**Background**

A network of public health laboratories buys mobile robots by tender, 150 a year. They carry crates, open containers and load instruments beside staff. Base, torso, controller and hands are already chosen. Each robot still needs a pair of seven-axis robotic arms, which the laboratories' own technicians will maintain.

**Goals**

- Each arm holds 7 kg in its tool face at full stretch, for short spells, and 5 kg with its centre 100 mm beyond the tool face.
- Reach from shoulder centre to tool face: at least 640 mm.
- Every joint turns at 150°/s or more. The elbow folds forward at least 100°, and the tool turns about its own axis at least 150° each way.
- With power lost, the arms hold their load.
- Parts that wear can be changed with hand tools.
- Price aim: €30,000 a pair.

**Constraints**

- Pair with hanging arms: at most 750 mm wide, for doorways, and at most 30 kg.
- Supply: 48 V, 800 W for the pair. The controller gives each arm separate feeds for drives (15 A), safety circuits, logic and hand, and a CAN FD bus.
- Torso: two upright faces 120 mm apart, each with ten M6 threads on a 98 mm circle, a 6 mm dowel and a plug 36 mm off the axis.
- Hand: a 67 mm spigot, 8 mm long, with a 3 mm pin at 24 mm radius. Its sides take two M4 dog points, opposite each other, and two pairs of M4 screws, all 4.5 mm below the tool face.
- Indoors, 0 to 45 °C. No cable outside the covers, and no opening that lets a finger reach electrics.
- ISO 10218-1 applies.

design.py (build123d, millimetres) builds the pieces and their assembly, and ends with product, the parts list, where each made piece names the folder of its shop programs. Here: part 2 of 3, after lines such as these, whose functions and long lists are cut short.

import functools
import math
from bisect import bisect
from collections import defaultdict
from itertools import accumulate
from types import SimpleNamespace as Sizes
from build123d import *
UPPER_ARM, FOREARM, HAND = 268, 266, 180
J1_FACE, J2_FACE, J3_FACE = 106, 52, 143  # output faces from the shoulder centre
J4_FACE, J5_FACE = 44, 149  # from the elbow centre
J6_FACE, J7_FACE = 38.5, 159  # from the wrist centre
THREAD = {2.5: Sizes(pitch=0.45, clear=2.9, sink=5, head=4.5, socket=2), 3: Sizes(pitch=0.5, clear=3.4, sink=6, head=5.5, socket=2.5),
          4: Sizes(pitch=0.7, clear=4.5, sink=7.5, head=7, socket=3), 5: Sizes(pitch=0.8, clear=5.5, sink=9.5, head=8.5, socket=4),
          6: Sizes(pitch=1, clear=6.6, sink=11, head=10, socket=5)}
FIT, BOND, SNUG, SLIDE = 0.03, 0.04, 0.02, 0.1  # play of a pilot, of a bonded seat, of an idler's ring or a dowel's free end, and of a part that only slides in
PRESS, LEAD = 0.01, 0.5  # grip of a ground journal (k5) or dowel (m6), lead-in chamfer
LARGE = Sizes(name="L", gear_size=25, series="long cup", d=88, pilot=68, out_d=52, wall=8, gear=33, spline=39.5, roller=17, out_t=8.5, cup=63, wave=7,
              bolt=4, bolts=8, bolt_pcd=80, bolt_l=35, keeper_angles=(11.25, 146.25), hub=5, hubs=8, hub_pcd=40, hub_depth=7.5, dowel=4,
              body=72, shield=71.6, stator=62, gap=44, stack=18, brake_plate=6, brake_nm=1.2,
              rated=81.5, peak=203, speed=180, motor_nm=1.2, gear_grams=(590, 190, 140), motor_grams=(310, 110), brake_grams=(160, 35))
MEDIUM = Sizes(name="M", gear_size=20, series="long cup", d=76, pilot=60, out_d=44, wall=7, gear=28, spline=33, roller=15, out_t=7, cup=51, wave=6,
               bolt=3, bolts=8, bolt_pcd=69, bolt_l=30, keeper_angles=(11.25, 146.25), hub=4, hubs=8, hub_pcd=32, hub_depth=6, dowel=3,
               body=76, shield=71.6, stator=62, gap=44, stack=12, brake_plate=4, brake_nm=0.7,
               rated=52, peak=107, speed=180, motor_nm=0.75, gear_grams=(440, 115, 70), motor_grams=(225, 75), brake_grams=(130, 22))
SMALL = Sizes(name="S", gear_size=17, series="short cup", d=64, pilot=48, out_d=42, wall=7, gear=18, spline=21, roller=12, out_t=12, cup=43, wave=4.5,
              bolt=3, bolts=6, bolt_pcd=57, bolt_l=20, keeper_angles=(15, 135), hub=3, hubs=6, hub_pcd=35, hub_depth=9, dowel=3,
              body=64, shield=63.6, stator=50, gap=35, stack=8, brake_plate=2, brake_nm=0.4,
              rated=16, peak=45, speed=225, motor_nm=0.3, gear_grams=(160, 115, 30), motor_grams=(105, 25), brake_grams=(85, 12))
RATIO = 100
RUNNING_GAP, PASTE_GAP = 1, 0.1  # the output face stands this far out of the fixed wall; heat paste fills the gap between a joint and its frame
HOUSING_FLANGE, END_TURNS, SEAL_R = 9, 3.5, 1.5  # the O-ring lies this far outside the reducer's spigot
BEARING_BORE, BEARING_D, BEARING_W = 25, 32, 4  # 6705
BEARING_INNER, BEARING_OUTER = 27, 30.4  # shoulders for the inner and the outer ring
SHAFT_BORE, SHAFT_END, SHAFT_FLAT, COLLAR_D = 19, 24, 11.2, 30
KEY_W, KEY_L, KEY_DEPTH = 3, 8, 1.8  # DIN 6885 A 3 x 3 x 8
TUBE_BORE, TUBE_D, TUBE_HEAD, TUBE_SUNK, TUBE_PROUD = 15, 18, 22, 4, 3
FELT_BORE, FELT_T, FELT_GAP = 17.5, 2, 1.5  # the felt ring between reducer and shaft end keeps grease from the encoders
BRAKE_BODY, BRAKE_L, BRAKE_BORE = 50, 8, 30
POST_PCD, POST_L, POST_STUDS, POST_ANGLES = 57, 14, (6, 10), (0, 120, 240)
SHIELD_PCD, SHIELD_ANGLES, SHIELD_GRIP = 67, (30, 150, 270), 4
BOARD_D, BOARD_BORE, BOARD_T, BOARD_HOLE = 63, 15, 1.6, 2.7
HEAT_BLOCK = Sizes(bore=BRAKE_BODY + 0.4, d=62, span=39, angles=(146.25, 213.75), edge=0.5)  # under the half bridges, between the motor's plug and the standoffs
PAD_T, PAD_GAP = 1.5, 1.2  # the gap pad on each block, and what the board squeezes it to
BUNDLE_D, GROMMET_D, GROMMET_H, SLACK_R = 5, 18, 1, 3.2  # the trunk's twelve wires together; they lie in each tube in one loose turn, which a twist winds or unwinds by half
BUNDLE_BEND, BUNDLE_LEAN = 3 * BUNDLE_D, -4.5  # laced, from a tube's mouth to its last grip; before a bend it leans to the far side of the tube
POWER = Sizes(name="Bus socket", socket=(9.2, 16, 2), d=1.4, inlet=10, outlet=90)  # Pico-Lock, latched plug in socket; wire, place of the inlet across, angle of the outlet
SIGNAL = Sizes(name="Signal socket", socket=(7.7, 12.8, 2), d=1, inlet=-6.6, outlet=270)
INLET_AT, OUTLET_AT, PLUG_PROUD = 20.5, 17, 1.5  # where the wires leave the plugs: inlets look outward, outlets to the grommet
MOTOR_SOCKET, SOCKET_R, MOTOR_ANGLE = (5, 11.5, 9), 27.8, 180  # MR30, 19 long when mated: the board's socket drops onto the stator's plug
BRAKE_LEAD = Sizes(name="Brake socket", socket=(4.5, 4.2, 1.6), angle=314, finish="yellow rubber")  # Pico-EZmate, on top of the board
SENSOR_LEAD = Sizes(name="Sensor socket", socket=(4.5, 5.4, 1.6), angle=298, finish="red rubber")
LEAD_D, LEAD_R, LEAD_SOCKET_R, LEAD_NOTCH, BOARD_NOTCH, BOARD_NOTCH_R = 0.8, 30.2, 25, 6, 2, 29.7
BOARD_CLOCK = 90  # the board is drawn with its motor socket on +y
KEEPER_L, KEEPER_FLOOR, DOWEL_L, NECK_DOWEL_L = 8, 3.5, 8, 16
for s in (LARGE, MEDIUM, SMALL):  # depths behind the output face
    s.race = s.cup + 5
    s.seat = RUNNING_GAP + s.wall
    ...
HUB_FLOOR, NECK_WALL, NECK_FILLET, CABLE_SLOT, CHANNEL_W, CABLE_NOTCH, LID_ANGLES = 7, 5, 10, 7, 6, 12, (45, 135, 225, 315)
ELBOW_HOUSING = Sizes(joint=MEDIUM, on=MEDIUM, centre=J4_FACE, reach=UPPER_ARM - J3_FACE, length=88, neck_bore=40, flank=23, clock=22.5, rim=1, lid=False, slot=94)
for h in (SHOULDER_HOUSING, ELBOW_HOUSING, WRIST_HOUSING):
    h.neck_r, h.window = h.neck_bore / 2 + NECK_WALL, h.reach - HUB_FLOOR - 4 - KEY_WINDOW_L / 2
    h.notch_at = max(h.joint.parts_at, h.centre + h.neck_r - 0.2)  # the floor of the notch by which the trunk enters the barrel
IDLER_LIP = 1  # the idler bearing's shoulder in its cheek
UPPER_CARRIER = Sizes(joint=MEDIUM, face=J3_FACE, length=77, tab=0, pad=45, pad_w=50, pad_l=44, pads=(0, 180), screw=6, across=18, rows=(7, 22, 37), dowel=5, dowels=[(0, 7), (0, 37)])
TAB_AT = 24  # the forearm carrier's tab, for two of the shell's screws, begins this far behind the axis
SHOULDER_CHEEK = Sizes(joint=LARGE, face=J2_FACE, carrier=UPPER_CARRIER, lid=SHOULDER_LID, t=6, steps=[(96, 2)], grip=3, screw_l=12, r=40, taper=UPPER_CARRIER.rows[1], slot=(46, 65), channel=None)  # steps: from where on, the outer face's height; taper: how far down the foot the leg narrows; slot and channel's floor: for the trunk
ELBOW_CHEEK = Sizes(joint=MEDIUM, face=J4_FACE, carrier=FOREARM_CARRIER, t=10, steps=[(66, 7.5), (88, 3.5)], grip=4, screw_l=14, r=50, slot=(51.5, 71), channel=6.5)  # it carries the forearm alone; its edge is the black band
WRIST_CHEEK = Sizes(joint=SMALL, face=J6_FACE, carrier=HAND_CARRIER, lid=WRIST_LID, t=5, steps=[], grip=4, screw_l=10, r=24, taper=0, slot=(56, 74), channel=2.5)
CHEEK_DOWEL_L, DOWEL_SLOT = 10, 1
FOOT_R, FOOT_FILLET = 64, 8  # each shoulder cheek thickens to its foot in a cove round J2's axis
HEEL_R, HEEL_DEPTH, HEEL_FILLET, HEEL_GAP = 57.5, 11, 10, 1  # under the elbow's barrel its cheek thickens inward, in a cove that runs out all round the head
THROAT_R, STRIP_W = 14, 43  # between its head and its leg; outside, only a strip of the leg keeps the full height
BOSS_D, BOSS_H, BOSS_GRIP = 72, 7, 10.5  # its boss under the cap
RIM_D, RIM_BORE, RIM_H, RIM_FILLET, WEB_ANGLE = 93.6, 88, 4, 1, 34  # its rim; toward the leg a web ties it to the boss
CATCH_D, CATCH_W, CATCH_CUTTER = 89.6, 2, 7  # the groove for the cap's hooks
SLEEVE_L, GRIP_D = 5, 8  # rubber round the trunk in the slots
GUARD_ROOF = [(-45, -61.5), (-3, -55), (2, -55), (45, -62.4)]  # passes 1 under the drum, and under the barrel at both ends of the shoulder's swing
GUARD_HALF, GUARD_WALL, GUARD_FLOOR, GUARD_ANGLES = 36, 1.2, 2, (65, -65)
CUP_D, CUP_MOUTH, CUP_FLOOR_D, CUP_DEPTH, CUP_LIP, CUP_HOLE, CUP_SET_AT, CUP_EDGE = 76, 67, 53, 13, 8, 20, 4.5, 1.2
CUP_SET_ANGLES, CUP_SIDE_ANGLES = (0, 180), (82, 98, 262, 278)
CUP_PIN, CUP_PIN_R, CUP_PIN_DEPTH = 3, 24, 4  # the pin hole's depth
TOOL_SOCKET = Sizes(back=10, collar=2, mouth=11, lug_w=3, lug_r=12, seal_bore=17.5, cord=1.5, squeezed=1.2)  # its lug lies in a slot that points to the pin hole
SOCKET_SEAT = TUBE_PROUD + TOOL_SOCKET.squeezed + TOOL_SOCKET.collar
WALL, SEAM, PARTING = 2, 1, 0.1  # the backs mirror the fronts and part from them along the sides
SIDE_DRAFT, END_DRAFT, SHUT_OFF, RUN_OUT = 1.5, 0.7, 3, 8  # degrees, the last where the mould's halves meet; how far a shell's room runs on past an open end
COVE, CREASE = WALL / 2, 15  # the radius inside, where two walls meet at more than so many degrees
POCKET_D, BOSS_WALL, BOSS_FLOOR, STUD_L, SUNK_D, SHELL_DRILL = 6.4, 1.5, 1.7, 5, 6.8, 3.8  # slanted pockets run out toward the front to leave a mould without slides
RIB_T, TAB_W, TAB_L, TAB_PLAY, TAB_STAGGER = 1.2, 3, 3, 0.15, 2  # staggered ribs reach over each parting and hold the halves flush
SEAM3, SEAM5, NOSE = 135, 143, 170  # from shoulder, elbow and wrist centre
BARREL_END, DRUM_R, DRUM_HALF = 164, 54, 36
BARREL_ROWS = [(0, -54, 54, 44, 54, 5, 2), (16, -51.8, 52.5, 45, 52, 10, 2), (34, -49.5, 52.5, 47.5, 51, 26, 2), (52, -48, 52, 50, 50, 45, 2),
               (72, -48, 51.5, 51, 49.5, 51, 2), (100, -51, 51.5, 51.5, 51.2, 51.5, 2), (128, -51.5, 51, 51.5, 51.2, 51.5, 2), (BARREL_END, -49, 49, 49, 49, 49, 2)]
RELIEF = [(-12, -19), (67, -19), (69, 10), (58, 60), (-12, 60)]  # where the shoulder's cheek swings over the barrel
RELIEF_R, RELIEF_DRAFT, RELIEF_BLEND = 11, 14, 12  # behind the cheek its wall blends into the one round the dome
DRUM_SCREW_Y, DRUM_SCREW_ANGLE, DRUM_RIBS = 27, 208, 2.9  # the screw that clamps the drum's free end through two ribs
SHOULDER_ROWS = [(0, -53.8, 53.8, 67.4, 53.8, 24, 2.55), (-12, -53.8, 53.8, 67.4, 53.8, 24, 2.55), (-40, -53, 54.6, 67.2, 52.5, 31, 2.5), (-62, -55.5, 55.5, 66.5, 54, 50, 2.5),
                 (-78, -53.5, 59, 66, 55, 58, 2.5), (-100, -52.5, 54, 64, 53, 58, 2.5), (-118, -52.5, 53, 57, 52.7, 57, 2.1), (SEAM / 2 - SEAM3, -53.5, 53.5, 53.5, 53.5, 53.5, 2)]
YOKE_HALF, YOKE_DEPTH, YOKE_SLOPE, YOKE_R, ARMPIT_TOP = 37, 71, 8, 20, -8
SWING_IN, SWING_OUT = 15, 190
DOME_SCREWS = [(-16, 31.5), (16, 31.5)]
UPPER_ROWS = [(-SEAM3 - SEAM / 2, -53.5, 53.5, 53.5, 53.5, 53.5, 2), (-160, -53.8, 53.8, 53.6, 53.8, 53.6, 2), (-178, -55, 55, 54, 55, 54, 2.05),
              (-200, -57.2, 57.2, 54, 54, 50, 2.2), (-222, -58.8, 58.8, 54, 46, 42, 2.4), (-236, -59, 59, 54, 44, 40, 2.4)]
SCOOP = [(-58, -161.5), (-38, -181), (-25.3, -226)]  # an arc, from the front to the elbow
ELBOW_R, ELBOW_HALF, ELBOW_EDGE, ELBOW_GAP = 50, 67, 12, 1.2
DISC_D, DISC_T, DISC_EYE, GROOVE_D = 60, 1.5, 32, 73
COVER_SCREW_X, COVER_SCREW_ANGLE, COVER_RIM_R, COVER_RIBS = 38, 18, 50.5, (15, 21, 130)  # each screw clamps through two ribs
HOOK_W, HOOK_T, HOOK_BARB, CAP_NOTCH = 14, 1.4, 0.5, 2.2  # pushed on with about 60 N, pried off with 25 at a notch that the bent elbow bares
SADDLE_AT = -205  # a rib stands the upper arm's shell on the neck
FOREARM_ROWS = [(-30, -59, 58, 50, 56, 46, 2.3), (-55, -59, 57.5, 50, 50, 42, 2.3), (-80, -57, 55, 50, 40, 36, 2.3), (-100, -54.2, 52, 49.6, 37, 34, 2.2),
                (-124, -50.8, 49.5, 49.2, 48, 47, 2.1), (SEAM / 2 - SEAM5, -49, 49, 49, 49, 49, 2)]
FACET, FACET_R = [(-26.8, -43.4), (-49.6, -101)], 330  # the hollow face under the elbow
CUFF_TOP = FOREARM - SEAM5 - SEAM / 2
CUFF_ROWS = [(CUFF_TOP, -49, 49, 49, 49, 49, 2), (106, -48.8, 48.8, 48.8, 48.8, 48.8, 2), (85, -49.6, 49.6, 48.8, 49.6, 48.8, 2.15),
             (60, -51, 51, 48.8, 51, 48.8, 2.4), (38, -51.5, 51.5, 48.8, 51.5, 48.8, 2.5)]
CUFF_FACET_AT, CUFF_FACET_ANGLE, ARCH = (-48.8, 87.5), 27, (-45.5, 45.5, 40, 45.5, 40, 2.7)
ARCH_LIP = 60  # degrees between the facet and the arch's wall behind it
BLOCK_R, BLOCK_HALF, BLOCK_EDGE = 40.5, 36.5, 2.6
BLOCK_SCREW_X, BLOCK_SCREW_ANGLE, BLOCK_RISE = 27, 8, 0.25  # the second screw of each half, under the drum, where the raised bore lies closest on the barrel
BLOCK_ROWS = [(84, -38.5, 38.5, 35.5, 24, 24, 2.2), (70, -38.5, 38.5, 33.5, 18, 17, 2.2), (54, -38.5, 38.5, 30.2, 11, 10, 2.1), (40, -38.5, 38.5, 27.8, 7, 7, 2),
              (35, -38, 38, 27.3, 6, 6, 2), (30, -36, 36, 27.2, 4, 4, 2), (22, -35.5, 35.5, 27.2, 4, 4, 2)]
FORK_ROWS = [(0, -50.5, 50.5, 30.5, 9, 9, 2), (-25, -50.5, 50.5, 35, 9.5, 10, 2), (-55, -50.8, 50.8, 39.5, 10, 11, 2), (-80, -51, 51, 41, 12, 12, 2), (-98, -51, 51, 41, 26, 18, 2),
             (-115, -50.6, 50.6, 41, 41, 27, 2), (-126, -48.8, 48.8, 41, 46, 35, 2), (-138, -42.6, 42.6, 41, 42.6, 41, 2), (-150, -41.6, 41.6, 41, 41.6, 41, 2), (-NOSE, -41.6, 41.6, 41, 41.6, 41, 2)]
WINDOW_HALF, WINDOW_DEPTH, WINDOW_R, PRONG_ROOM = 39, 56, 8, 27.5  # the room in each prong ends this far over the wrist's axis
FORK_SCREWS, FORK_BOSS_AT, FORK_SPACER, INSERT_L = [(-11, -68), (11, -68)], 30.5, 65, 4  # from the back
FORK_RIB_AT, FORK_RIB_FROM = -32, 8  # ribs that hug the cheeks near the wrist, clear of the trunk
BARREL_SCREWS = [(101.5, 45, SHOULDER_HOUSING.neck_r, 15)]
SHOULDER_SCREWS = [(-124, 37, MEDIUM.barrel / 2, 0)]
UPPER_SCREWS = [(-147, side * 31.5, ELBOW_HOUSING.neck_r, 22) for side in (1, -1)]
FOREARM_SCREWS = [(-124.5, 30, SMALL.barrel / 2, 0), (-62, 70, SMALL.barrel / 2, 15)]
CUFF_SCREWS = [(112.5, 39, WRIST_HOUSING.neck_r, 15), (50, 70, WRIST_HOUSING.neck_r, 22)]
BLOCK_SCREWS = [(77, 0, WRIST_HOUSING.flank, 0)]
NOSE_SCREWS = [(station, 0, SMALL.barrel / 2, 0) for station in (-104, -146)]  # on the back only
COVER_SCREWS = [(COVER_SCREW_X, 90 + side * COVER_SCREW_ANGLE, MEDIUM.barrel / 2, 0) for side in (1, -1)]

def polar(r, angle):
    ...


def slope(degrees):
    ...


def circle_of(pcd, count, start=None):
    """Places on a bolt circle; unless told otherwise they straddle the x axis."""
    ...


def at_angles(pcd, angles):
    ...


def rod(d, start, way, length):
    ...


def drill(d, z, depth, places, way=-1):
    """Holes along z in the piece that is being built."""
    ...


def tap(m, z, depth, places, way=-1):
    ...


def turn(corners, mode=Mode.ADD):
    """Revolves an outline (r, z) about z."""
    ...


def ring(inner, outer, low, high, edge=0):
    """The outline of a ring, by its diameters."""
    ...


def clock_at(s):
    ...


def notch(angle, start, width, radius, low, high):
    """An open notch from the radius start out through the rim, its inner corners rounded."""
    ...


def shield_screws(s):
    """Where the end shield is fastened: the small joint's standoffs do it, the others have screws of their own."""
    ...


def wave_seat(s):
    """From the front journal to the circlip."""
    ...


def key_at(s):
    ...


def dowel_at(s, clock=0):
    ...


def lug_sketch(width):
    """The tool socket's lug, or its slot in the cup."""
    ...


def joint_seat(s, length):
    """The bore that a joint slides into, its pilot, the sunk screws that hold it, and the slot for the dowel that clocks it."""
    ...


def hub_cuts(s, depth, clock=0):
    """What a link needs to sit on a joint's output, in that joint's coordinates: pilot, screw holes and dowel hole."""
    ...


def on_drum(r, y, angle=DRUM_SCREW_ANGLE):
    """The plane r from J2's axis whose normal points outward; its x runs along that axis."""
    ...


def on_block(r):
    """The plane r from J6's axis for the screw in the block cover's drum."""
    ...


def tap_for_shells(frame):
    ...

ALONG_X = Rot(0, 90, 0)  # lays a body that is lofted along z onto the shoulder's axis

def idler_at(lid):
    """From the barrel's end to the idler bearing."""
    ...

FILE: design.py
def lid_outline(lid):
    """z = 0 lies on the barrel's end, and the stub points to +z."""
    s = lid.housing.joint
    spigot, floor, seat = (s.bore - FIT) / 2, lid.crown - 2.5 if lid.crown > lid.flange else 0, idler_at(lid)
    crown = [(spigot - 1, lid.flange), (spigot - 1, lid.crown, 1)] if lid.crown > lid.flange else []
    hollow, stub = spigot - (4 if crown else 1.2), (BEARING_BORE - SNUG) / 2  # the idler bearing floats on the stub
    return [(hollow, -lid.spigot), (spigot, -lid.spigot, 0.3), (spigot, 0), (s.barrel / 2, 0), (s.barrel / 2, lid.flange, 0.3), *crown, (lid.shoulder / 2, lid.crown), (lid.shoulder / 2, seat),
            (stub, seat), (stub, seat + lid.bearing_w, LEAD), (SHAFT_BORE / 2, seat + lid.bearing_w, 0.3), (SHAFT_BORE / 2, floor), (hollow, floor)]


def make_idler_lid(lid):
    with BuildPart() as part:
        turn(lid_outline(lid))
        drill(THREAD[2.5].clear, lid.flange, lid.flange, at_angles(lid.housing.joint.lid_pcd, LID_ANGLES))
        for angle in lid.notches:
            notch(angle, lid.housing.joint.bore / 2 - 6, CABLE_NOTCH, 2.5, -lid.spigot, 0)
    return part.part


def carrier_sketch(c):
    with BuildSketch() as outline:
        Circle(c.joint.barrel / 2)
        with Locations([Rot(0, 0, a) for a in c.pads]):
            Rectangle(c.pad, c.pad_w, align=(Align.MIN, Align.CENTER))
        fillet([v for v in outline.vertices() if 1 < abs(v.X) < c.pad - 1 and abs(abs(v.Y) - c.pad_w / 2) < 0.01], NECK_FILLET)
    return outline.sketch


def pad_holes(c):
    """Across and from the carrier's open end: the screws, and the dowels between them."""
    return [(side * c.across, row) for row in c.rows for side in (1, -1)], c.dowels


def guard_screws():
    return at_angles(UPPER_CARRIER.joint.lid_pcd, GUARD_ANGLES)


def make_carrier(c):
    s, (screws, dowels), end = c.joint, pad_holes(c), c.length + c.tab
    with BuildPart() as carrier:
        turn([(0, -RUNNING_GAP), (s.barrel / 2, -RUNNING_GAP, 1), (s.barrel / 2, -end), (0, -end)])
        if c.tab:
            with Locations((-TAB_AT, 0, -end)):
                Box(s.barrel, s.barrel, c.tab, align=(Align.MIN, Align.CENTER, Align.MIN), mode=Mode.SUBTRACT)
        extrude(Pos(0, 0, -c.length) * carrier_sketch(c), c.pad_l)
        joint_seat(s, end)
        for angle in c.pads:
            add([Rot(0, 0, angle) * rod(c.screw, (c.pad, y, z - c.length), (-1, 0, 0), c.pad - 20) for y, z in screws], mode=Mode.SUBTRACT)
            add([Rot(0, 0, angle) * rod(c.dowel, (c.pad, y, z - c.length), (-1, 0, 0), c.pad - 20) for y, z in dowels], mode=Mode.SUBTRACT)
        if c is UPPER_CARRIER:
            tap(2.5, -c.length, 7, guard_screws(), 1)
        tap_for_shells(c)
    return carrier.part


def make_shoulder_guard():
    """A roof over J3's board, in the arm's coordinates: it shuts the yoke against fingers."""
    s, foot = UPPER_CARRIER.joint, UPPER_CARRIER.length - J3_FACE

    def roofed(d, half, wall):
        with BuildPart() as body:
            with BuildSketch(Plane.XZ):
                Polygon(*((x, z - wall) for x, z in GUARD_ROOF), (GUARD_ROOF[-1][0], foot), (GUARD_ROOF[0][0], foot), align=None)
            extrude(amount=half, both=True, dir=(0, 1, 0))
            add(rod(d, (0, 0, foot), (0, 0, 1), 20), mode=Mode.INTERSECT)
        return body.part

    spots = [(y, -x) for x, y in guard_screws()]
    with BuildPart() as guard:
        add(roofed(s.barrel, GUARD_HALF, 0))
        add(roofed(s.bore - 2, GUARD_HALF - GUARD_WALL, GUARD_WALL), mode=Mode.SUBTRACT)
        with Locations((0, -GUARD_HALF, foot)):  # for the trunk
            Box(CABLE_NOTCH, 4 * GUARD_WALL, GUARD_ROOF[1][1] - GUARD_WALL - 0.5 - foot, align=(Align.CENTER, Align.CENTER, Align.MIN), mode=Mode.SUBTRACT)
        drill(THREAD[2.5].clear, foot, 10, spots, 1)
        drill(THREAD[2.5].sink + 0.4, foot + GUARD_FLOOR, 10, spots, 1)
    return guard.part


def cheek_foot(k):
    """Where the carrier's open end lies along a cheek, and the cheek's screws and dowels."""
    c = k.carrier
    start = c.face - c.length
    return start, *([(start + along, across) for across, along in holes] for holes in pad_holes(c))


def sole_of(k):
    """How far a cheek's foot stands in from the joint's output."""
    return k.face - k.carrier.pad


def cheek_sketch(k):
    """A round head on a leg that points to +x."""
    end, w = cheek_foot(k)[0] + k.carrier.pad_l, k.carrier.pad_w / 2
    with BuildSketch() as outline:
        Circle(k.r)
        if k is ELBOW_CHEEK:
            Rectangle(end, 2 * w, align=(Align.MIN, Align.CENTER))
            fillet([v for v in outline.vertices() if 1 < v.X < end - 1 and abs(abs(v.Y) - w) < 0.01], THROAT_R)
        else:
            knee = cheek_foot(k)[0] + k.taper
            x, y = polar(k.r, math.degrees(math.acos((k.r - w) / knee)))
            Polygon((x, -y), (knee, -w), (end, -w), (end, w), (knee, w), (x, y), (0, 0), align=None)
        fillet(outline.vertices().group_by(Axis.X)[-1], 5)
    return outline.sketch


def strip_sketch():
    """What keeps the elbow cheek's full height: its head, and a strip down the leg."""
    k = ELBOW_CHEEK
    with BuildSketch() as outline:
        Circle(k.r)
        Rectangle(k.steps[0][0], STRIP_W, align=(Align.MIN, Align.CENTER))
        fillet([v for v in outline.vertices() if 1 < v.X < k.r and abs(abs(v.Y) - STRIP_W / 2) < 0.01], 6)
    return outline.sketch


def rim_grooves():
    """Middle radius, width and height of the elbow cheek's recess for the cap's hooks, and of their groove."""
    return [((RIM_BORE + BOSS_D) / 4, (RIM_BORE - BOSS_D) / 2, RIM_H), ((CATCH_D - CATCH_CUTTER) / 2, CATCH_CUTTER, CATCH_W)]


def second_dowel(k):
    """The ends of the slot that only clocks a cheek; it points to the first dowel."""
    first, second = (Vector(at) for at in cheek_foot(k)[2])
    return [second + (second - first).normalized() * way * DOWEL_SLOT / 2 for way in (-1, 1)]


def make_cheek(k, idler=False):
    """z = 0 lies on the joint's output."""
    c, (start, screws, dowels), sole, top = k.carrier, cheek_foot(k), sole_of(k), k.t + BOSS_H
    beyond = lambda x, z: Solid.make_box(100, 100, 30, Plane(origin=(x, -50, z)))
    with BuildPart() as cheek:
        extrude(cheek_sketch(k), k.steps[0][1] if k is ELBOW_CHEEK else k.t, dir=(0, 0, 1))
        if k is SHOULDER_CHEEK:
            add(Solid.extrude(cheek_sketch(k).face(), (0, 0, -sole)).cut(dished(FOOT_R, FOOT_FILLET, -30, 0)))
        if k is ELBOW_CHEEK:
            add(Solid.extrude(cheek_sketch(k).face(), (0, 0, -sole)) & beyond(start - HEEL_GAP, -30))
            extrude(strip_sketch(), k.t, dir=(0, 0, 1))
            heel = Solid.extrude(cheek_sketch(k).face(), (0, 0, -HEEL_DEPTH)) - beyond(start - HEEL_GAP, -20)
            add(heel.cut(dished(HEEL_R, HEEL_FILLET, -30, 0)))
            turn(ring(TUBE_HEAD, BOSS_D, k.t, top))
            with BuildSketch(Plane.XZ) as rim:
                Polygon((BOSS_D / 2, k.t - 1), (k.r - 1, k.t - 1), (k.r - 1, k.t), (RIM_D / 2, k.t), (RIM_D / 2, k.t + RIM_H), (BOSS_D / 2, k.t + RIM_H), align=None)
                fillet(rim.vertices().sort_by_distance((RIM_D / 2, k.t, 0))[0], RIM_FILLET)
            revolve(axis=Axis.Z)
            for r, width, height in rim_grooves():
                with BuildSketch(Plane.XY.offset(k.t)):
                    SlotArc(Edge.make_circle(r, start_angle=WEB_ANGLE, end_angle=360 - WEB_ANGLE), width)
                extrude(amount=height, mode=Mode.SUBTRACT)
            drill(THREAD[k.joint.hub].sink, BOSS_GRIP, top, circle_of(k.joint.hub_pcd, k.joint.hubs), 1)
        for x, z in k.steps:
            add(beyond(x, z), mode=Mode.SUBTRACT)
        if idler:
            seat = (k.lid.bearing_d + SNUG) / 2
            turn([(0, 0), (k.lid.lip / 2, 0), (k.lid.lip / 2, IDLER_LIP), (seat, IDLER_LIP), (seat, k.t - LEAD), (seat + LEAD, k.t), (0, k.t)], Mode.SUBTRACT)
        else:
            add(hub_cuts(k.joint, top), mode=Mode.SUBTRACT)
            with BuildSketch():
                with Locations((sum(k.slot) / 2, 0)):
                    SlotOverall(k.slot[1] - k.slot[0], CABLE_SLOT)
            extrude(amount=top, both=True, mode=Mode.SUBTRACT)
            if k.channel:
                with Locations((0, 0, k.channel)):
                    Box(sum(k.slot) / 2, CHANNEL_W, top, align=(Align.MIN, Align.CENTER, Align.MIN), mode=Mode.SUBTRACT)
        drill(THREAD[c.screw].clear, -sole, top + sole, screws, 1)
        drill(THREAD[c.screw].sink, k.grip - sole, top + sole, screws, 1)
        drill(c.dowel + SNUG, -sole, top + sole, dowels[:1], 1)
        with BuildSketch():
            SlotCenterPoint(dowels[1], second_dowel(k)[1], c.dowel + SNUG)
        extrude(amount=top, both=True, mode=Mode.SUBTRACT)
        if k is SHOULDER_CHEEK:
            drill(3, k.t, k.t, [(-z, x) for x, z in DOME_SCREWS])
    return cheek.part


CUP_L = HAND - J7_FACE


def cup_outline():
    floor = CUP_L - CUP_DEPTH
    return [(TUBE_HEAD / 2, 0, LEAD), (CUP_D / 2, 0, LEAD), (CUP_D / 2, CUP_L, CUP_EDGE), (CUP_MOUTH / 2, CUP_L, LEAD), (CUP_MOUTH / 2, CUP_L - CUP_LIP), (CUP_FLOOR_D / 2, floor),
            (CUP_HOLE / 2, floor, 0.3), (CUP_HOLE / 2, SOCKET_SEAT), (TUBE_HEAD / 2, SOCKET_SEAT)]


def make_tool_cup():
    s, floor = SMALL, CUP_L - CUP_DEPTH
    with BuildPart() as cup:
        turn(cup_outline())
        drill(THREAD[s.hub].clear, floor, floor, circle_of(s.hub_pcd, s.hubs))
        drill(THREAD[s.hub].sink, floor, s.hub + 0.5, circle_of(s.hub_pcd, s.hubs))
        drill(s.dowel + SNUG, 0, DOWEL_L / 2 + 1.5, [dowel_at(s)], 1)
        drill(CUP_PIN, floor, CUP_PIN_DEPTH + 1, [(CUP_PIN_R, 0)])
        extrude(lug_sketch(TOOL_SOCKET.lug_w), SOCKET_SEAT, mode=Mode.SUBTRACT)
        for d, angles in ((4, CUP_SET_ANGLES), (THREAD[4].clear, CUP_SIDE_ANGLES)):
            add([rod(d, (*polar(CUP_D / 2, a), CUP_L - CUP_SET_AT), (*polar(-1, a), 0), 6) for a in angles], mode=Mode.SUBTRACT)
    return cup.part


# ---- Skin
def section(station, x0, x1, depth, rx, ry, n, lean, tilt=0, back=3):
    """The front half of a shell's outline, run on past the parting by back. For draft its sides lean in, and its plane tilts."""
    rx, ry = min(rx, (x1 - x0) / 2), min(ry, depth)
    corner = [(math.cos(t) ** (2 / n), math.sin(t) ** (2 / n)) for t in (k * math.pi / 120 for k in range(60))] + [(0, 1)]
    fine = [(x0, back), *((x0 + rx - rx * c, ry - depth - ry * s) for c, s in corner), *((x1 - rx + rx * c, ry - depth - ry * s) for c, s in corner[::-1]), (x1, back)]
    fine = [Vector(x + lean * y * (2 * x - x0 - x1) / (x1 - x0), y, station + tilt * y) for x, y in fine]
    run = [0, *accumulate((b - a).length + (0.3 if 0 < k < len(fine) - 2 and k != len(corner) else 0) for k, (a, b) in enumerate(zip(fine, fine[1:])))]
    spots = [(bisect(run, s := run[-1] * k / 24) - 1, s) for k in range(1, 24)]
    points = [fine[0], *(fine[i] + (fine[i + 1] - fine[i]) * ((s - run[i]) / (run[i + 1] - run[i])) for i, s in spots), fine[-1]]
    return Wire([Edge.make_spline(points, parameters=list(range(25))), Edge.make_line(fine[-1], fine[0])])


def even(rows):
    """Rows at even steps, on curves through the given ones that never overshoot them."""
    steps = [math.hypot(b[0] - a[0], max(abs(v - u) for u, v in zip(a[1:4], b[1:4]))) for a, b in zip(rows, rows[1:])]
    rates = [[(v - u) / h for u, v in zip(a, b)] for a, b, h in zip(rows, rows[1:], steps)]
    slopes = [rates[0], *([2 * p * q / (p + q) if p * q > 0 else 0 for p, q in zip(a, b)] for a, b in zip(rates, rates[1:])), rates[-1]]
    out, count = [], max(round(sum(steps) / 7), 16)
    for i in range(count):
        s, k = i * sum(steps) / (count - 1), 0
        while k < len(steps) - 1 and s > steps[k]:
            s, k = s - steps[k], k + 1
        t, h = s / steps[k], steps[k]
        out.append([(1 + 2 * t) * (1 - t) ** 2 * a + t * (1 - t) ** 2 * h * p + t * t * (3 - 2 * t) * b + t * t * (t - 1) * h * q
                    for a, b, p, q in zip(rows[k], rows[k + 1], slopes[k], slopes[k + 1])])
    return out


def domed(row, axis, way):
    """Rows that close an end as if its section were swung about the y or the x axis."""
    _, x0, x1, depth, rx, ry, n = row
    fullness = lambda u: (1 - max(u, 0) ** n) ** (1 / n)
    out = []
    for angle in range(84, 0, -6):
        across, up = polar(1, angle)
        if axis == "y":
            cap = ry * fullness((up * x1 - x1 + rx) / rx)
            out.append((-way * up * x1, x0 * across, x1 * across, depth - ry + cap, rx * across, cap, n))
        else:
            side = rx * fullness((up * depth - depth + ry) / ry)
            out.append((-way * up * depth, x0 + rx - side, x1 - rx + side, depth * across, side, ry, n))
    return out


def skin(rows, wall=0, ends=(0, 0), dome=None, draft=SIDE_DRAFT):
    """The front half of a body lofted along z; with wall, the room in it, which stops short of each end by ends."""
    way = math.copysign(1, rows[-1][0] - rows[0][0])
    rows = even([(rows[0][0] + way * ends[0], *rows[0][1:]), *rows[1:-1], (rows[-1][0] - way * ends[1], *rows[-1][1:])])
    inner = []
    for k, (station, x0, x1, depth, rx, ry, n) in enumerate(rows):
        a, b = rows[max(k - 1, 0)], rows[min(k + 1, len(rows) - 1)]
        inset = [wall * math.hypot(1, (b[i] - a[i]) / (b[0] - a[0])) for i in (1, 2, 3)]
        inner.append((station, x0 + inset[0], x1 - inset[1], depth - inset[2], max(rx - wall, 1.5), max(ry - wall, 1.5), n))
    if dome:
        inner = even(domed(inner[0], dome, way) + inner)
    first, last, widest = inner[0][0], inner[-1][0], max(row[2] - row[1] for row in inner)
    return Solid.make_loft([section(*row, slope(draft) * (row[2] - row[1]) / widest, slope(END_DRAFT) * (2 * row[0] - first - last) / abs(last - first)) for row in inner])


def coved(room, ends=()):
    """A shell's room with its creases rounded. The edges of its back stay square, and those of its ends, which are counted among its faces along z."""
    room = room.solid()
    square = [edge for face in (room.faces().sort_by(Axis.Y)[-1], *(room.faces().sort_by(Axis.Z)[k] for k in ends)) for edge in face.edges()]

    def bend(edge):
        normals = [face.normal_at(edge @ 0.5) for face in room.faces() if edge in face.edges()]
        return normals[0].get_angle(normals[-1])

    return room.fillet(COVE, [edge for edge in room.edges() if edge not in square and bend(edge) > CREASE])


def radial(station, angle, r):
    """The plane r from the z axis whose normal points outward, angle degrees from the front toward +x."""
    way = Vector(*polar(1, angle - 90), 0)
    return Plane(origin=way * r + Vector(0, 0, station), x_dir=(-way.Y, way.X, 0), z_dir=way)


def front(x, z, depth=-1):
    """The plane at some depth before the parting that looks to the front."""
    return Plane(origin=(x, -depth, z), x_dir=(1, 0, 0), z_dir=(0, -1, 0))


def wedge(at, width, height, length, draft, radius=0):
    """A block that rises from a plane, its sides leaning in by draft."""
    wires = []
    for z in (0, length):
        lean = z * slope(draft)
        with BuildSketch() as outline:
            Rectangle(width - 2 * lean, height - 2 * lean)
            if radius:
                fillet(outline.vertices(), radius - lean)
        wires.append(at.offset(z) * outline.wire())
    return Solid.make_loft(wires, ruled=True)


def cone(d, at, length, draft):
    return Solid.make_cone(d / 2, d / 2 - length * slope(draft), length, at)


def seats(screws, place=Location()):
    """Where the heads of a shell's screws bear, each with its angle to the mould's pull."""
    return [(Plane(place * radial(station, angle, r + spacer + BOSS_FLOOR).location), angle) for station, angle, r, spacer in screws]


def pocket(at, angle, wall=0):
    """The hollow for a screw's head, open toward the front so that the mould can leave it; with wall, the boss round it."""
    d, foot, height = POCKET_D + 2 * wall, at.offset(-BOSS_FLOOR) if wall else at, 18
    if not angle:
        return cone(d, foot, height, -SIDE_DRAFT)
    wires = []
    for z in (0, height):
        with BuildSketch() as outline:
            run = 0.4 + z * slope(abs(angle) + 1)
            with Locations((-math.copysign(run / 2, angle), 0)):
                SlotCenterToCenter(run, d + 2 * z * slope(2.2))
        wires.append(foot.offset(z) * outline.wire())
    return Solid.make_loft(wires, ruled=True)


def rib(x, z, width, start):
    """A rib that stands in a shell along the mould's pull, from start before the parting to the wall."""
    return wedge(front(x, z, start), width, RIB_T, 45, -END_DRAFT)


def moulding(body, room, screws, hollows=(), openings=(), sunk=(), ribs=(), tabs=(), place=Location()):
    """A shell as its mould sees it: the outside, which the cavity forms, and the inside, which the core forms. tabs: their stations, in the loft's place."""
    through = lambda at: rod(THREAD[3].clear, at.offset(0.2).origin, -at.z_dir, BOSS_FLOOR + 0.6)
    with BuildPart() as outside:
        add(body)
        for cut in [*hollows, *(pocket(*seat) for seat in screws), *(through(at) for at, angle in screws if not angle)]:
            add(cut, mode=Mode.SUBTRACT)
    with BuildPart() as inside:
        add(room)
        for seat in screws:
            add(pocket(*seat, BOSS_WALL), mode=Mode.SUBTRACT)
        for opening in openings:
            add(opening)
        for solid in ribs:
            add(solid, mode=Mode.SUBTRACT)
    return Sizes(outside=outside.part, inside=inside.part, parting=front(0, 0, PARTING), drilled=[at for at, angle in screws if angle], sunk=list(sunk), tabs=tabs, place=place)


def tabbed(mould, back):
    """The inside with its locating ribs, and their tabs past the parting. Those of the two halves lie side by side."""
    inside, tabs = mould.inside, []
    for station in mould.tabs:
        for side in (1, -1):
            z = station + side * (-TAB_STAGGER if back else TAB_STAGGER)
            ray = Axis((0, -PARTING, z), (side, 0, 0)).located(mould.place)
            wall = max((point - ray.position).dot(ray.direction) for point, _ in mould.inside.find_intersection_points(ray))
            inside = inside.cut(mould.place * rib(side * (wall - TAB_PLAY), z, 2 * TAB_W, PARTING))
            root = Plane(origin=(side * (wall - TAB_PLAY - TAB_W / 2), -PARTING, z), x_dir=(1, 0, 0), z_dir=(0, 1, 0))
            tabs.append(mould.place * wedge(root, TAB_W, RIB_T, TAB_L, SHUT_OFF))
    return inside, tabs


def make_shell(mould, back=False):
    """The front half of a shell, or its mirror image."""
    inside, tabs = tabbed(mould, back)
    with BuildPart() as shell:
        add(mould.outside)
        add(inside, mode=Mode.SUBTRACT)
        split(bisect_by=mould.parting)
        for tab in tabs:
            add(tab)
        for at in mould.drilled + mould.sunk:
            add(rod(THREAD[3].clear, at.offset(0.2).origin, -at.z_dir, SHELL_DRILL), mode=Mode.SUBTRACT)
        for at in mould.sunk:
            add(cone(SUNK_D + 1, Plane(origin=at.offset(0.5).origin, z_dir=-at.z_dir), 2.5, 45), mode=Mode.SUBTRACT)
        if back:
            mirror(about=Plane.XZ, mode=Mode.REPLACE)
    return shell.part


def relief(grow):
    """The hollow in the barrel where the shoulder's cheek swings; its sides lean out, and meet its floor in a radius."""
    wires = []
    for y, out in ((grow - DRUM_HALF, grow), (grow - DRUM_HALF - 24, grow + 24 * slope(RELIEF_DRAFT))):
        with BuildSketch() as outline:
            Polygon(*RELIEF, align=None)
            fillet(outline.vertices(), RELIEF_R)
            if out:
                offset(amount=out)
        wires.append(Plane.XZ.offset(-y) * outline.wire())
    hollow = Solid.make_loft(wires, ruled=True).fuse(cone(2 * (DRUM_R + 0.6 + grow), front(0, 0, DRUM_HALF - grow), 40, -SIDE_DRAFT)).solid()
    meeting = [edge for edge in hollow.faces().filter_by(GeomType.CONE).edges() if edge.geom_type != GeomType.LINE and edge.bounding_box().size.Y > 1]
    hollow = hollow.fillet(RELIEF_BLEND - grow, meeting)
    return hollow.fillet(COVE + grow, hollow.faces().sort_by(Axis.Y)[-1].edges())

@functools.cache
def barrel_shell():
    """Covers J1, and as a drum J2. It is lofted along z and laid over onto x."""
    rows = [(x, -z1, -z0, *rest) for x, z0, z1, *rest in BARREL_ROWS]
    body, axis = ALONG_X * skin(rows, dome="y"), on_drum(0, -DRUM_SCREW_Y)
    surface = max((point - axis.origin).dot(axis.z_dir) for point, _ in body.find_intersection_points(Axis(axis.origin, axis.z_dir)))
    roots = [on_drum(LARGE.barrel / 2 + 1.95, 1 - DRUM_HALF, DRUM_SCREW_ANGLE + side * DRUM_RIBS) for side in (1, -1)]
    ribs = [wedge(Plane(origin=at.origin, x_dir=at.z_dir, z_dir=at.x_dir), 4, 1.3, 14, END_DRAFT) for at in roots]
    return moulding(body, coved((ALONG_X * skin(rows, WALL, (0, WALL), "y")).cut(relief(WALL))).cut(*ribs), seats(BARREL_SCREWS, ALONG_X),
                    [relief(0), cone(LARGE.barrel + 0.6, front(0, 0, DRUM_HALF - 3), 10, -SIDE_DRAFT)],
                    [rod(LARGE.d + 1.2, (BARREL_END - 4, 0, 0), (1, 0, 0), 20)], [axis.offset(surface)], tabs=(84, 128), place=ALONG_X)


def dome_seats():
    return [(front(x, z, J2_FACE + SHOULDER_CHEEK.t + BOSS_FLOOR), 0) for x, z in DOME_SCREWS]


@functools.cache
def shoulder_shell():
    """The dome: a cheek over J2 that runs down into the tube round J3."""
    with BuildSketch() as yoke:
        Polygon((0, -YOKE_DEPTH), (YOKE_HALF, YOKE_HALF * slope(SHUT_OFF) - YOKE_DEPTH), (YOKE_HALF, 100), (-YOKE_HALF, 100), (-YOKE_HALF, YOKE_HALF * slope(SHUT_OFF) - YOKE_DEPTH), align=None)
        fillet(yoke.vertices().group_by(Axis.Y)[1], YOKE_R)
    across = Plane.YZ.rotated((0, YOKE_SLOPE, 0))
    swung = Vector(math.cos(math.radians(SWING_IN)), slope(SHUT_OFF), -math.sin(math.radians(SWING_IN))).normalized()  # clears the barrel when the arm swings in
    armpit = rod(2 * DRUM_R, swung * 42, swung, 60) & wedge(front(60, ARMPIT_TOP - 50), 100, 100, 70, SHUT_OFF)
    openings = [Solid.extrude(across.offset(-100) * yoke.face(), across.z_dir * 200), armpit, rod(MEDIUM.barrel + 10, (0, 0, 4 - SEAM3), (0, 0, -1), 20)]
    return moulding(skin(SHOULDER_ROWS, dome="y"), coved(skin(SHOULDER_ROWS, WALL, (0, WALL), "y")), seats(SHOULDER_SCREWS) + dome_seats(), openings=openings, tabs=(-112,))


def scoop(grow):
    """The hollow above the elbow, into which the forearm folds."""
    arc = Edge.make_three_point_arc(*SCOOP)
    return rod(2 * (arc.radius + grow), (-80, arc.arc_center.X, arc.arc_center.Y), (1, 0, 0), 160)


def elbow_room(station):
    return rod(2 * (ELBOW_R + ELBOW_GAP), (-80, 0, station), (1, 0, 0), 160)


@functools.cache
def upper_arm_shell():
    return moulding(skin(UPPER_ROWS), coved(skin(UPPER_ROWS, WALL, (WALL, -1)).cut(scoop(WALL)), [0]), seats(UPPER_SCREWS), [scoop(0)],
                    [elbow_room(-UPPER_ARM), rod(MEDIUM.barrel + 10, (0, 0, -4 - SEAM3), (0, 0, 1), 20)],
                    ribs=[wedge(front(0, SADDLE_AT, ELBOW_HOUSING.flank + TAB_PLAY), 30, RIB_T, 10, -END_DRAFT)], tabs=(-160, -200))


def facet(grow):
    lip, foot = (Vector(0, y, z) for y, z in FACET)
    along = (lip - foot).normalized()
    return rod(2 * (FACET_R + grow), foot - along * 30 + Vector(0, -along.Z, along.Y) * FACET_R, along, 140)


@functools.cache
def forearm_shell():
    return moulding(skin(FOREARM_ROWS), coved(skin(FOREARM_ROWS, WALL, (-1, WALL)).cut(facet(WALL)), [-1]), seats(FOREARM_SCREWS), [facet(0)],
                    [elbow_room(0), rod(SMALL.barrel + 14, (0, 0, 4 - SEAM5), (0, 0, -1), 20)], tabs=(-122,))


def cuff_facet(grow):
    at = Plane(origin=(0, *CUFF_FACET_AT), x_dir=(1, 0, 0), z_dir=(0, *polar(1, 180 + CUFF_FACET_ANGLE))).offset(-grow)
    return Solid.make_box(160, 200, 60, at.shift_origin(at.from_local_coords((-80, -100, 0))))


@functools.cache
def cuff_shell():
    """The lower forearm, cut off aslant to an arch. The arch's outline lies in the facet, and its wall leans inward from there, which leaves a blunt lip."""
    rise, inward = 1 / slope(CUFF_FACET_ANGLE), Vector(0, *polar(1, 90 + CUFF_FACET_ANGLE - ARCH_LIP))
    outline = Face(section(CUFF_FACET_AT[1] + rise * CUFF_FACET_AT[0], *ARCH, slope(SIDE_DRAFT), -rise))
    arch = Solid.extrude(Pos(inward * -WALL) * outline, inward * 35)
    return moulding(skin(CUFF_ROWS), coved(skin(CUFF_ROWS, WALL, (WALL, WALL)).cut(cuff_facet(WALL))), seats(CUFF_SCREWS), [cuff_facet(0)],
                    [arch, rod(SMALL.barrel + 14, (0, 0, CUFF_TOP - 4), (0, 0, 1), 20)], tabs=(102, 66))


@functools.cache
def block_cover():
    """The drum round J6 and the tongue that runs up into the cuff; its notches pass the cuff's spacers. The tongue's room has the draft of a shut-off, since it runs out at the open end."""
    with BuildPart() as body:
        add(rod(2 * BLOCK_R, (-50, 0, 0), (1, 0, 0), 100).rotate(Axis.X, 90))
        for side in (1, -1):
            split(bisect_by=Plane(origin=(side * BLOCK_HALF, -15, 0), z_dir=(-side, slope(END_DRAFT), 0)))
        fillet(body.edges().filter_by(GeomType.ELLIPSE), BLOCK_EDGE)
        add(skin(BLOCK_ROWS))
    return moulding(body.part, skin(BLOCK_ROWS, WALL, (-RUN_OUT, -1), draft=SHUT_OFF), seats(BLOCK_SCREWS),
                    openings=[rod(SMALL.barrel + 1, (-60, 0, BLOCK_RISE), (1, 0, 0), 120), wedge(front(0, CUFF_SCREWS[1][0]), 120, 9, 19, SHUT_OFF)], sunk=[on_block(BLOCK_R)], tabs=(62,))


def window(grow):
    return wedge(front(0, 60 - WINDOW_DEPTH, -5), 2 * (WINDOW_HALF + grow), 120 + 2 * grow, 60, -END_DRAFT, WINDOW_R + grow)


def fork_seats():
    return [(front(x, z, FORK_SPACER - FORK_BOSS_AT + BOSS_FLOOR), 0) for x, z in FORK_SCREWS]


@functools.cache
def fork_shell(back):
    """The fork with its nose. The back half takes the screws, so that the front stays smooth."""
    k, room = WRIST_CHEEK, skin(FORK_ROWS, WALL, (0, -RUN_OUT), "x").cut(window(WALL)).split(Plane.XY.offset(PRONG_ROOM), Keep.BOTTOM)
    room = coved(room, [0, -1, -2])
    with BuildSketch(Plane.YZ) as plate:
        with Locations((0, -50)):
            SlotCenterToCenter(100, 2 * k.r + 1, rotation=90)
    slab = Solid.extrude(Pos(-60, 0, 0) * plate.sketch.face(), (120, 0, 0))
    openings = [slab & wedge(front(side * (J6_FACE + k.t / 2), -50), k.t + 3.8, 200, 40, SHUT_OFF) for side in (1, -1)]
    if not back:
        room = room.cut(*(cone(4 + 2 * BOSS_WALL, front(x, z, FORK_BOSS_AT), 15, -SIDE_DRAFT) for x, z in FORK_SCREWS))
        openings += [rod(4, (x, 1 - FORK_BOSS_AT, z), (0, -1, 0), STUD_L + 3.5) for x, z in FORK_SCREWS]
    ribs = [rib(side * (J6_FACE + k.t + 2 * TAB_PLAY + 5), FORK_RIB_AT, 10, FORK_RIB_FROM) for side in (1, -1)]
    return moulding(skin(FORK_ROWS, dome="x"), room, seats(NOSE_SCREWS) + fork_seats() if back else [], [window(0)], openings, ribs=ribs, tabs=(-80,))


def dished(r, edge, low, high, draft=0):
    """A drum along z from low to high, its upper edge rounded."""
    body = cone(2 * r, Plane.XY.offset(low), high - low, draft) if draft else rod(2 * r, (0, 0, low), (0, 0, 1), high - low)
    return body.fillet(edge, [body.edges().filter_by(GeomType.CIRCLE).sort_by(Axis.Z)[-1]])


@functools.cache
def elbow_cover():
    """The grey barrel: z runs toward the torso, x up the arm. Ribs stand it on the housing."""
    h, start = ELBOW_HOUSING, RUNNING_GAP - J4_FACE + 0.5
    with BuildPart() as outside:
        add(dished(COVER_RIM_R, ELBOW_EDGE, start - 1, ELBOW_HALF, END_DRAFT))
        drill(DISC_D + 0.4, ELBOW_HALF, DISC_T, [(0, 0)])
        turn(ring(GROOVE_D - 2, GROOVE_D, ELBOW_HALF - 0.6, ELBOW_HALF + 1), Mode.SUBTRACT)
    with BuildPart() as inside:
        add(dished(COVER_RIM_R - WALL, ELBOW_EDGE - WALL, start - 2, ELBOW_HALF - DISC_T - WALL, END_DRAFT))
        rib = wedge(Plane.XY.offset(COVER_SCREW_X - 6), 20, 1, 40, -END_DRAFT)
        add([Rot(0, 0, side * a) * Pos(MEDIUM.barrel / 2 + 10.13, 0, 0) * rib for a in COVER_RIBS for side in (1, -1)], mode=Mode.SUBTRACT)
        mouth = Plane(origin=(50, 0, start - 1))
        slots = [(2 * h.flank + 1, h.neck_r + 2.5 - start), (CABLE_SLOT + 1, h.length)]  # for the neck and the trunk
        add([wedge(mouth, 40, width + 2 * length * slope(SHUT_OFF), length, SHUT_OFF) for width, length in slots])
    surface = COVER_RIM_R - (COVER_SCREW_X + 1 - start) * slope(END_DRAFT)
    return Sizes(outside=outside.part, inside=inside.part, parting=Plane.XY.offset(start), drilled=[], sunk=[radial(*screw[:2], surface) for screw in COVER_SCREWS], tabs=())


def make_elbow_cap():
    """The blue cap, in J4's coordinates. Four hooks, ramped both ways, snap into the groove of the cheek's rim."""
    top, foot, r = ELBOW_HALF - J4_FACE, ELBOW_CHEEK.t + 0.3, RIM_BORE / 2 - 0.1
    catch = ELBOW_CHEEK.t + CATCH_W + 0.1
    with BuildPart() as hooks:
        turn([(r - HOOK_T, foot), (r - 0.3, foot), (r + HOOK_BARB, catch - HOOK_BARB), (r, catch), (r, top - 2.7), (r - HOOK_T, top - 2)])
        with PolarLocations(r, 4, 45):
            Box(10, HOOK_W, 2 * top, mode=Mode.INTERSECT)
    with BuildPart() as cap:
        add(dished(ELBOW_R, ELBOW_EDGE, ELBOW_CHEEK.t, top))
        add(dished(ELBOW_R - WALL, ELBOW_EDGE - WALL, 0, top - WALL), mode=Mode.SUBTRACT)
        add(hooks.part)
        with Locations(Pos(0, 0, ELBOW_CHEEK.t)), PolarLocations(ELBOW_R, 2):  # one for the trunk, one to pry at
            Box(3 * WALL, CABLE_NOTCH, CAP_NOTCH, align=(Align.CENTER, Align.CENTER, Align.MIN), mode=Mode.SUBTRACT)
    return cap.part


def disc_outline():
    return [(0, 0), (DISC_D / 2, 0), (DISC_D / 2, DISC_T + 0.5, LEAD), (DISC_EYE / 2, DISC_T + 0.5), (DISC_EYE / 2 - 0.6, DISC_T - 0.1), (0, DISC_T - 0.1)]


def make_elbow_disc():
    with BuildPart() as disc:
        turn(disc_outline())
    return disc.part


# ---- Assembly: where each copy stands, what it moves with, how it is joined, and when it goes in
places, bodies = defaultdict(list), defaultdict(list, base=[])
joins, joints, couples, drives, cables, tools, order, mounted = ([] for _ in range(8))
FLIP = Rot(180, 0, 0)
SCREWS = [(2.5, 5), (2.5, 8), (2.5, 12), (3, 8), (3, 10), (3, 12), (3, 20), (3, 30), (4, 10), (4, 12), (4, 16), (4, 35), (4, 40), (5, 12), (5, 14), (6, 12)]
SPACERS = (15, 22, FORK_SPACER)
DOWELS = [(3, 8), (4, 8), (4, 10), (4, 16), (5, 10)]


def point(frame, *xyz):
    return [round(v, 3) for v in (frame * Pos(*xyz)).position]


def way(frame, *xyz):
    return [round(v, 5) for v in (frame * Pos(*xyz)).position - frame.position]


def put(name, place, body):
    places[name].append(place)
    bodies[body].append(copy := f"{name}-{len(places[name])}")
    return copy


def step(copies, frame, side, travel):
    """Copies come in along the frame's z axis, from above (1) or below (-1)."""
    return {"put": [copies] if isinstance(copies, str) else copies, "from": way(frame, 0, 0, side), "travel": travel}


def group(name, steps, frame, side, travel):
    return [{"group": name, "steps": steps}, step("@" + name, frame, side, travel)]


def screw_name(m, length):
    return f"Screw M{m}x{length}, thread lock"


def screws(m, length, frame, z, spots, body, travel=0):
    """Screws whose heads bear at z and point up the frame."""
    return step([put(screw_name(m, length), frame * Pos(x, y, z), body) for x, y in spots], frame, 1, length + 5 + travel)


def cable(d, finish, corners):
    """A cable by its corners (body, point), bent at a little over three diameters, or at the radius that follows them."""
    points = [Vector(p) for _, p, *_ in corners]
    legs = [(b - a).normalized() for a, b in zip(points, points[1:])]
    through = [(corners[0][0], points[0], legs[0])]
    for (body, _, *radius), p, a, b in zip(corners[1:], points[1:], legs, legs[1:]):
        reach = max([3 * d + 0.4, *radius]) * math.tan(math.radians(a.get_angle(b)) / 2)
        through += [(body, p - a * reach, a), (body, p + b * reach, b)]
    through.append((corners[-1][0], points[-1], legs[-1]))
    cables.append({"d": d, "finish": finish, "through": [[body, [round(v, 2) for v in p], [round(v, 4) for v in t]] for body, p, t in through]})


def socket_place(s, fixed, wire, inlet):
    """A trunk socket on its board, its mouth toward +x."""
    half = wire.socket[0] / 2
    at = Pos(INLET_AT - half, wire.inlet) if inlet else Rot(0, 0, wire.outlet + 180) * Pos(-OUTLET_AT - half, 0)
    return fixed * Pos(0, 0, -s.parts_at) * at * FLIP


def joint_module(name, s, fixed, out, on, moves, axis, limits, on_neck):
    """Builds one joint on the bench, and gives the steps for it."""
    n, fast, board_at = s.name, name + " rotor", fixed * Pos(0, 0, -s.board_at) * FLIP
    housing, stator = put(f"Motor housing {n}", fixed, on), put(f"Stator {n}", fixed, on)
    shaft, rotor = put(f"Motor shaft {n}", fixed, fast), put(f"Rotor {n}", fixed, fast)
    key = put("Rotor key", fixed * Pos(BEARING_INNER / 2 - KEY_DEPTH, 0, key_at(s)), fast)
    front, rear = ([put("Bearing 6705 outer ring", fixed * Pos(0, 0, z), on), put("Bearing 6705 inner ring", fixed * Pos(0, 0, z), fast)] for z in (-s.front_at - BEARING_W, -s.brake_at))
    spiral = put("Spiral ring 24", fixed * Pos(0, 0, -s.brake_at), fast)
    shield = put(f"End shield {'S' if s is SMALL else 'L'}", fixed * Pos(0, 0, -s.shield_at), on)
    seals = [put(f"O-ring {n}", fixed * Pos(0, 0, 0.4 - s.gear), on), put("Felt ring", out * Pos(0, 0, -s.out_t - FELT_T / 2), moves)]
    reducer = [put(f"Circular spline {n}", fixed, on), put(f"Flexspline {n}", out, moves)]
    generator, clip = put(f"Wave generator {n}", fixed, fast), put("Circlip 24", fixed * Pos(0, 0, wave_seat(s)[1]), fast)
    tube = put(f"Output tube {n}", out, moves)
    dowel = put(f"Dowel {s.dowel}x{DOWEL_L}", out * Pos(*dowel_at(s), -DOWEL_L / 2), moves)
    length, z = (NECK_DOWEL_L, -s.gear - HOUSING_FLANGE / 2) if on_neck else (DOWEL_L, -s.seat)
    clock = put(f"Dowel {s.dowel}x{length}", fixed * Pos(*clock_at(s), z - length / 2), on)
    brake = [put(f"Brake {n}", fixed * Pos(0, 0, -s.brake_at), on), put(f"Brake disc {n}", fixed * Pos(0, 0, -s.brake_at), fast)]
    posts = [put("Standoff" if s is SMALL else "Standoff, short stud", fixed * Rot(0, 0, a) * Pos(POST_PCD / 2, 0, -s.post_at) * FLIP, on) for a in POST_ANGLES]
    motor_ring, output_ring = put("Motor encoder ring", fixed * Pos(0, 0, -s.board_at), fast), put("Output encoder ring", out * Pos(0, 0, -s.board_at), moves)
    seats = [fixed * Rot(0, 0, a) * Pos(0, 0, -s.post_at) * FLIP for a in HEAT_BLOCK.angles]
    blocks, pads = [put("Heat block", at, on) for at in seats], [put("Thermal pad", at * Pos(0, 0, POST_L - PAD_GAP), on) for at in seats]
    board, grommet = put("Driver board", board_at * Rot(0, 0, BOARD_CLOCK), on), put("Grommet", board_at * Pos(0, 0, BOARD_T), on)
    sockets = [*(put(wire.name, socket_place(s, fixed, wire, inlet), on) for wire in (POWER, SIGNAL) for inlet in (True, False)),
               *(put(lead.name, fixed * Rot(0, 0, lead.angle) * Pos(LEAD_SOCKET_R, 0, -s.parts_at) * FLIP, on) for lead in (BRAKE_LEAD, SENSOR_LEAD))]
    motor = put("Motor socket", fixed * Rot(0, 0, MOTOR_ANGLE) * Pos(SOCKET_R, 0, -s.board_at), on)
    behind = lambda spots: [(x, -y) for x, y in spots]
    steps = [{"put": [housing]}, step(stator, fixed, -1, 40),
             *group(name + " shaft", [{"put": [shaft]}, {"put": [key], "from": way(fixed, 1, 0, 0), "travel": 10}, step(rotor, fixed, -1, 60),
                                      step(front, fixed, 1, 45), step(shield, fixed, -1, 30), step(rear, fixed, -1, 30), step(spiral, fixed, -1, 30)], fixed, -1, 80),
             step(brake, fixed, -1, 30), *([] if s is SMALL else [screws(2.5, 12, fixed * FLIP, s.brake_at + SHIELD_GRIP, behind(shield_screws(s)), on)]), step(posts, fixed, -1, 20),
             step(generator, fixed, 1, 40), step(clip, fixed, 1, 30), step(seals, fixed, 1, 20),
             *group(name + " reducer", [{"put": reducer}, step(dowel, fixed, 1, 10), step(clock, fixed, -1 if on_neck else 1, 20)], fixed, 1, 45),  # its dowels are pressed in on an anvil, with the cup still open
             screws(3, KEEPER_L, fixed, KEEPER_FLOOR - s.gear, at_angles(s.bolt_pcd, s.keeper_angles), on, 25),
             step(tube, fixed, 1, 100), step(motor_ring, fixed, -1, 15), step(output_ring, fixed, -1, 10), step(blocks, fixed, -1, 20), step(pads, fixed, -1, 10),
             *group(name + " board", [{"put": [board]}, step(sockets, fixed, -1, 10), step(motor, fixed, 1, 10)], fixed, -1, 20),
             screws(2.5, 5, board_at, BOARD_T, behind(at_angles(POST_PCD, POST_ANGLES)), on), step(grommet, fixed, -1, 10)]
    joins.extend([[stator, housing, "glue"], [rotor, shaft, "glue"], [front[1], shaft, "press"], [rear[1], shaft, "press"], [clip, shaft, "snap"], [spiral, shaft, "snap"],
                  [tube, reducer[1], "glue"], [dowel, reducer[1], "press"], [clock, reducer[0], "press"], [grommet, board, "glue"], *([socket, board, "solder"] for socket in [*sockets, motor]),
                  [motor_ring, shaft, "glue"], [output_ring, tube, "glue"], *([block, brake[0], "glue"] for block in blocks), *([pad, block, "glue"] for pad, block in zip(pads, blocks))])
    at = point(fixed, 0, 0, 0)
    joints.extend([{"name": name, "type": "hinge", "on": on, "moves": moves, "at": at, "axis": axis, "range": limits},
                   {"name": fast, "type": "hinge", "on": on, "moves": fast, "at": at, "axis": axis}])
    couples.append({"follows": fast, "drive": name, "ratio": -RATIO, "between": [generator, reducer[1]], "unit": True})
    drives.append({"joint": name, "by": [stator, rotor], "rated": s.rated, "peak": s.peak, "speed": s.speed, "brake": True})
    # Both leads lie in open notches, and are plugged in on top once the board is screwed down
    top, turns = s.parts_at + 0.9, s.stator / 2 - 2.6
    for lead, start in ((BRAKE_LEAD, [(BRAKE_BODY / 2, s.post_at + 2.5), (LEAD_R, s.post_at + 2.5)]), (SENSOR_LEAD, [(turns, s.stator_end), (LEAD_R, s.stator_end + 5)])):
        corners = [*start, (LEAD_R, top), (LEAD_SOCKET_R + lead.socket[0] / 2, top)]
        cable(LEAD_D, lead.finish, [(on, point(fixed, *polar(r, lead.angle), -z)) for r, z in corners])
    return steps


def level(s):
    """The depth at which the trunk's wires leave their plugs."""
    return s.parts_at + 1


def trunk(wire, s, fixed, on, moves, frame, corners, aside):
    """Wires from a board's outlet, through its grommet and in one loose turn through that joint's tube, then by corners (point, radius) in a frame. aside: how far they lie off the trunk's middle there."""
    high, across = level(s) + 1.5, POWER.d + SIGNAL.d - wire.d
    start = [(OUTLET_AT, level(s)), (OUTLET_AT - 3.5, level(s)), (OUTLET_AT - 7.5, high), (across * 0.6, high), (across * 0.6, s.board_at - 4)]
    x, y, _ = Plane(fixed).to_local_coords(Vector(point(frame, 0, aside, 0))) - Plane(fixed).to_local_coords(frame.position)
    turn_by, first, last = 360 + (math.degrees(math.atan2(y, x)) - wire.outlet + 180) % 360 - 180, s.board_at - 11, 18
    slack = [(on if k < 4 else moves, point(fixed, *polar(SLACK_R, wire.outlet + turn_by * k / 7), -first - (last - first) * k / 7)) for k in range(8)]
    cable(wire.d, "black rubber", [*((on, point(fixed, *polar(r, wire.outlet), -z)) for r, z in start), *slack, *((moves, *corner) for corner in corners)])


def on_dive(corner, dive, angle):
    """The place on the bend by which a trunk that runs along +x dives at a corner (x, z), where it has turned by angle; z runs along the trunk."""
    down, ahead = polar(BUNDLE_BEND, angle)
    return Pos(corner[0] - BUNDLE_BEND * slope(dive / 2) + ahead, 0, corner[1] - BUNDLE_BEND + down) * Rot(0, 90 + angle, 0)


def notch_level(h):
    """The depth of the trunk in the notch of a barrel."""
    return h.notch_at + GRIP_D / 2 - 0.4


def cable_grip(holder, frame, at, body, side):
    """A slit sleeve, squeezed into a slot, guards the trunk from the edges and keeps its twist from the next plug."""
    grip = put("Cable grip 5", frame * at, body)
    joins.append([grip, f"{holder}-{len(places[holder])}", "glue"])
    return step(grip, frame, side, 15)


def notch_grip(holder, h, frame, body):
    return cable_grip(holder, frame, Pos(h.joint.lid_pcd / 2, 0, -notch_level(h)) * ALONG_X, body, -1)


def through_bolts(s, frame, body):
    return screws(s.bolt, s.bolt_l, frame, -RUNNING_GAP - s.bolt - 0.3, circle_of(s.bolt_pcd, s.bolts), body)


def hub_screws(s, length, out, z, body):
    return screws(s.hub, length, out, z, circle_of(s.hub_pcd, s.hubs), body)


def cheek_screws(k, frame, body):
    return screws(k.carrier.screw, k.screw_l, frame, k.grip - sole_of(k), cheek_foot(k)[1], body, 5)


def carrier_unit(name, c, k, frame, cheeks, module, body, joint, more=()):
    """A carrier with its joint and its dowels, brought up to the driving cheek."""
    carrier = put(name, frame, body)
    steps = [{"put": [carrier]}, *group(joint, module, frame, -1, 110), through_bolts(c.joint, frame, body), *more]
    for cheek in cheeks:
        dowels = [put(f"Dowel {c.dowel}x{CHEEK_DOWEL_L}", cheek * Pos(x, y, -sole_of(k) - CHEEK_DOWEL_L / 2), body) for x, y in cheek_foot(k)[2]]
        joins.extend([dowel, carrier, "press"] for dowel in dowels)
        steps.append(step(dowels, cheek, 1, 15))
    return [*group(joint + " in its carrier", steps, cheeks[0], -1, 130), cheek_screws(k, cheeks[0], body)]


def idler(name, lid, k, frame, cheek, on, moves, bearing):
    """The steps that close a barrel with its lid, and those that add the second cheek."""
    h = lid.housing
    at = frame * Pos(0, 0, -h.length) * FLIP
    part, seat = put(f"{name} lid", at, on), at * Pos(0, 0, idler_at(lid))
    inner, outer = put(f"Bearing {bearing} inner ring", seat, on), put(f"Bearing {bearing} outer ring", seat, moves)
    plate = put(f"{name} idler cheek", cheek, moves)
    joins.append([outer, plate, "glue"])
    return ([step(part, at, 1, 15), screws(2.5, 8, at, lid.flange, at_angles(h.joint.lid_pcd, LID_ANGLES), on, 30)],
            [*group(plate + " with its bearing", [{"put": [plate]}, step([inner, outer], cheek, 1, 15)], cheek, 1, 25), cheek_screws(k, cheek, moves)])


def spacers(fixings, frame, body):
    """Spacers go into the frame before the shell goes over them."""
    return [step(put(f"Spacer M3x{spacer}", frame * radial(station, angle, r).location, body), frame * radial(station, angle, r).location, 1, 10)
            for station, angle, r, spacer in fixings if spacer]


def shell_screws(planes, frame, body):
    return [step(put("Button screw M3x6, nylon patch", frame * at.location, body), frame * at.location, 1, 30) for at, _ in planes]


def sunk_screws(length, planes, frame, body):
    return [step(put(f"Sunk screw M3x{length}, nylon patch", frame * at.offset(-0.05).location, body), frame * at.location, 1, 20) for at in planes]


def shells(names, frame, body, fixings, place=Location(), more=()):
    """Two halves, front and back, each with its spacers and screws."""
    steps = []
    for k, name in enumerate(names):
        turned = Rot(0, 0, 180 * k)
        own = [(station, 180 - angle if k else angle, *rest) for station, angle, *rest in fixings]
        steps += [*spacers(own, frame * place, body), {"put": [put(name, frame * turned if name == names[0] else frame, body)], "from": way(frame, 0, 2 * k - 1, 0), "travel": 80},
                  *shell_screws(seats(own, place), frame, body), *shell_screws(more, frame * turned, body)]
    return steps


def cheek_place(centre, outward, face):
    return centre * Location(Plane(origin=Vector(outward) * face, x_dir=(0, 0, -1), z_dir=outward))
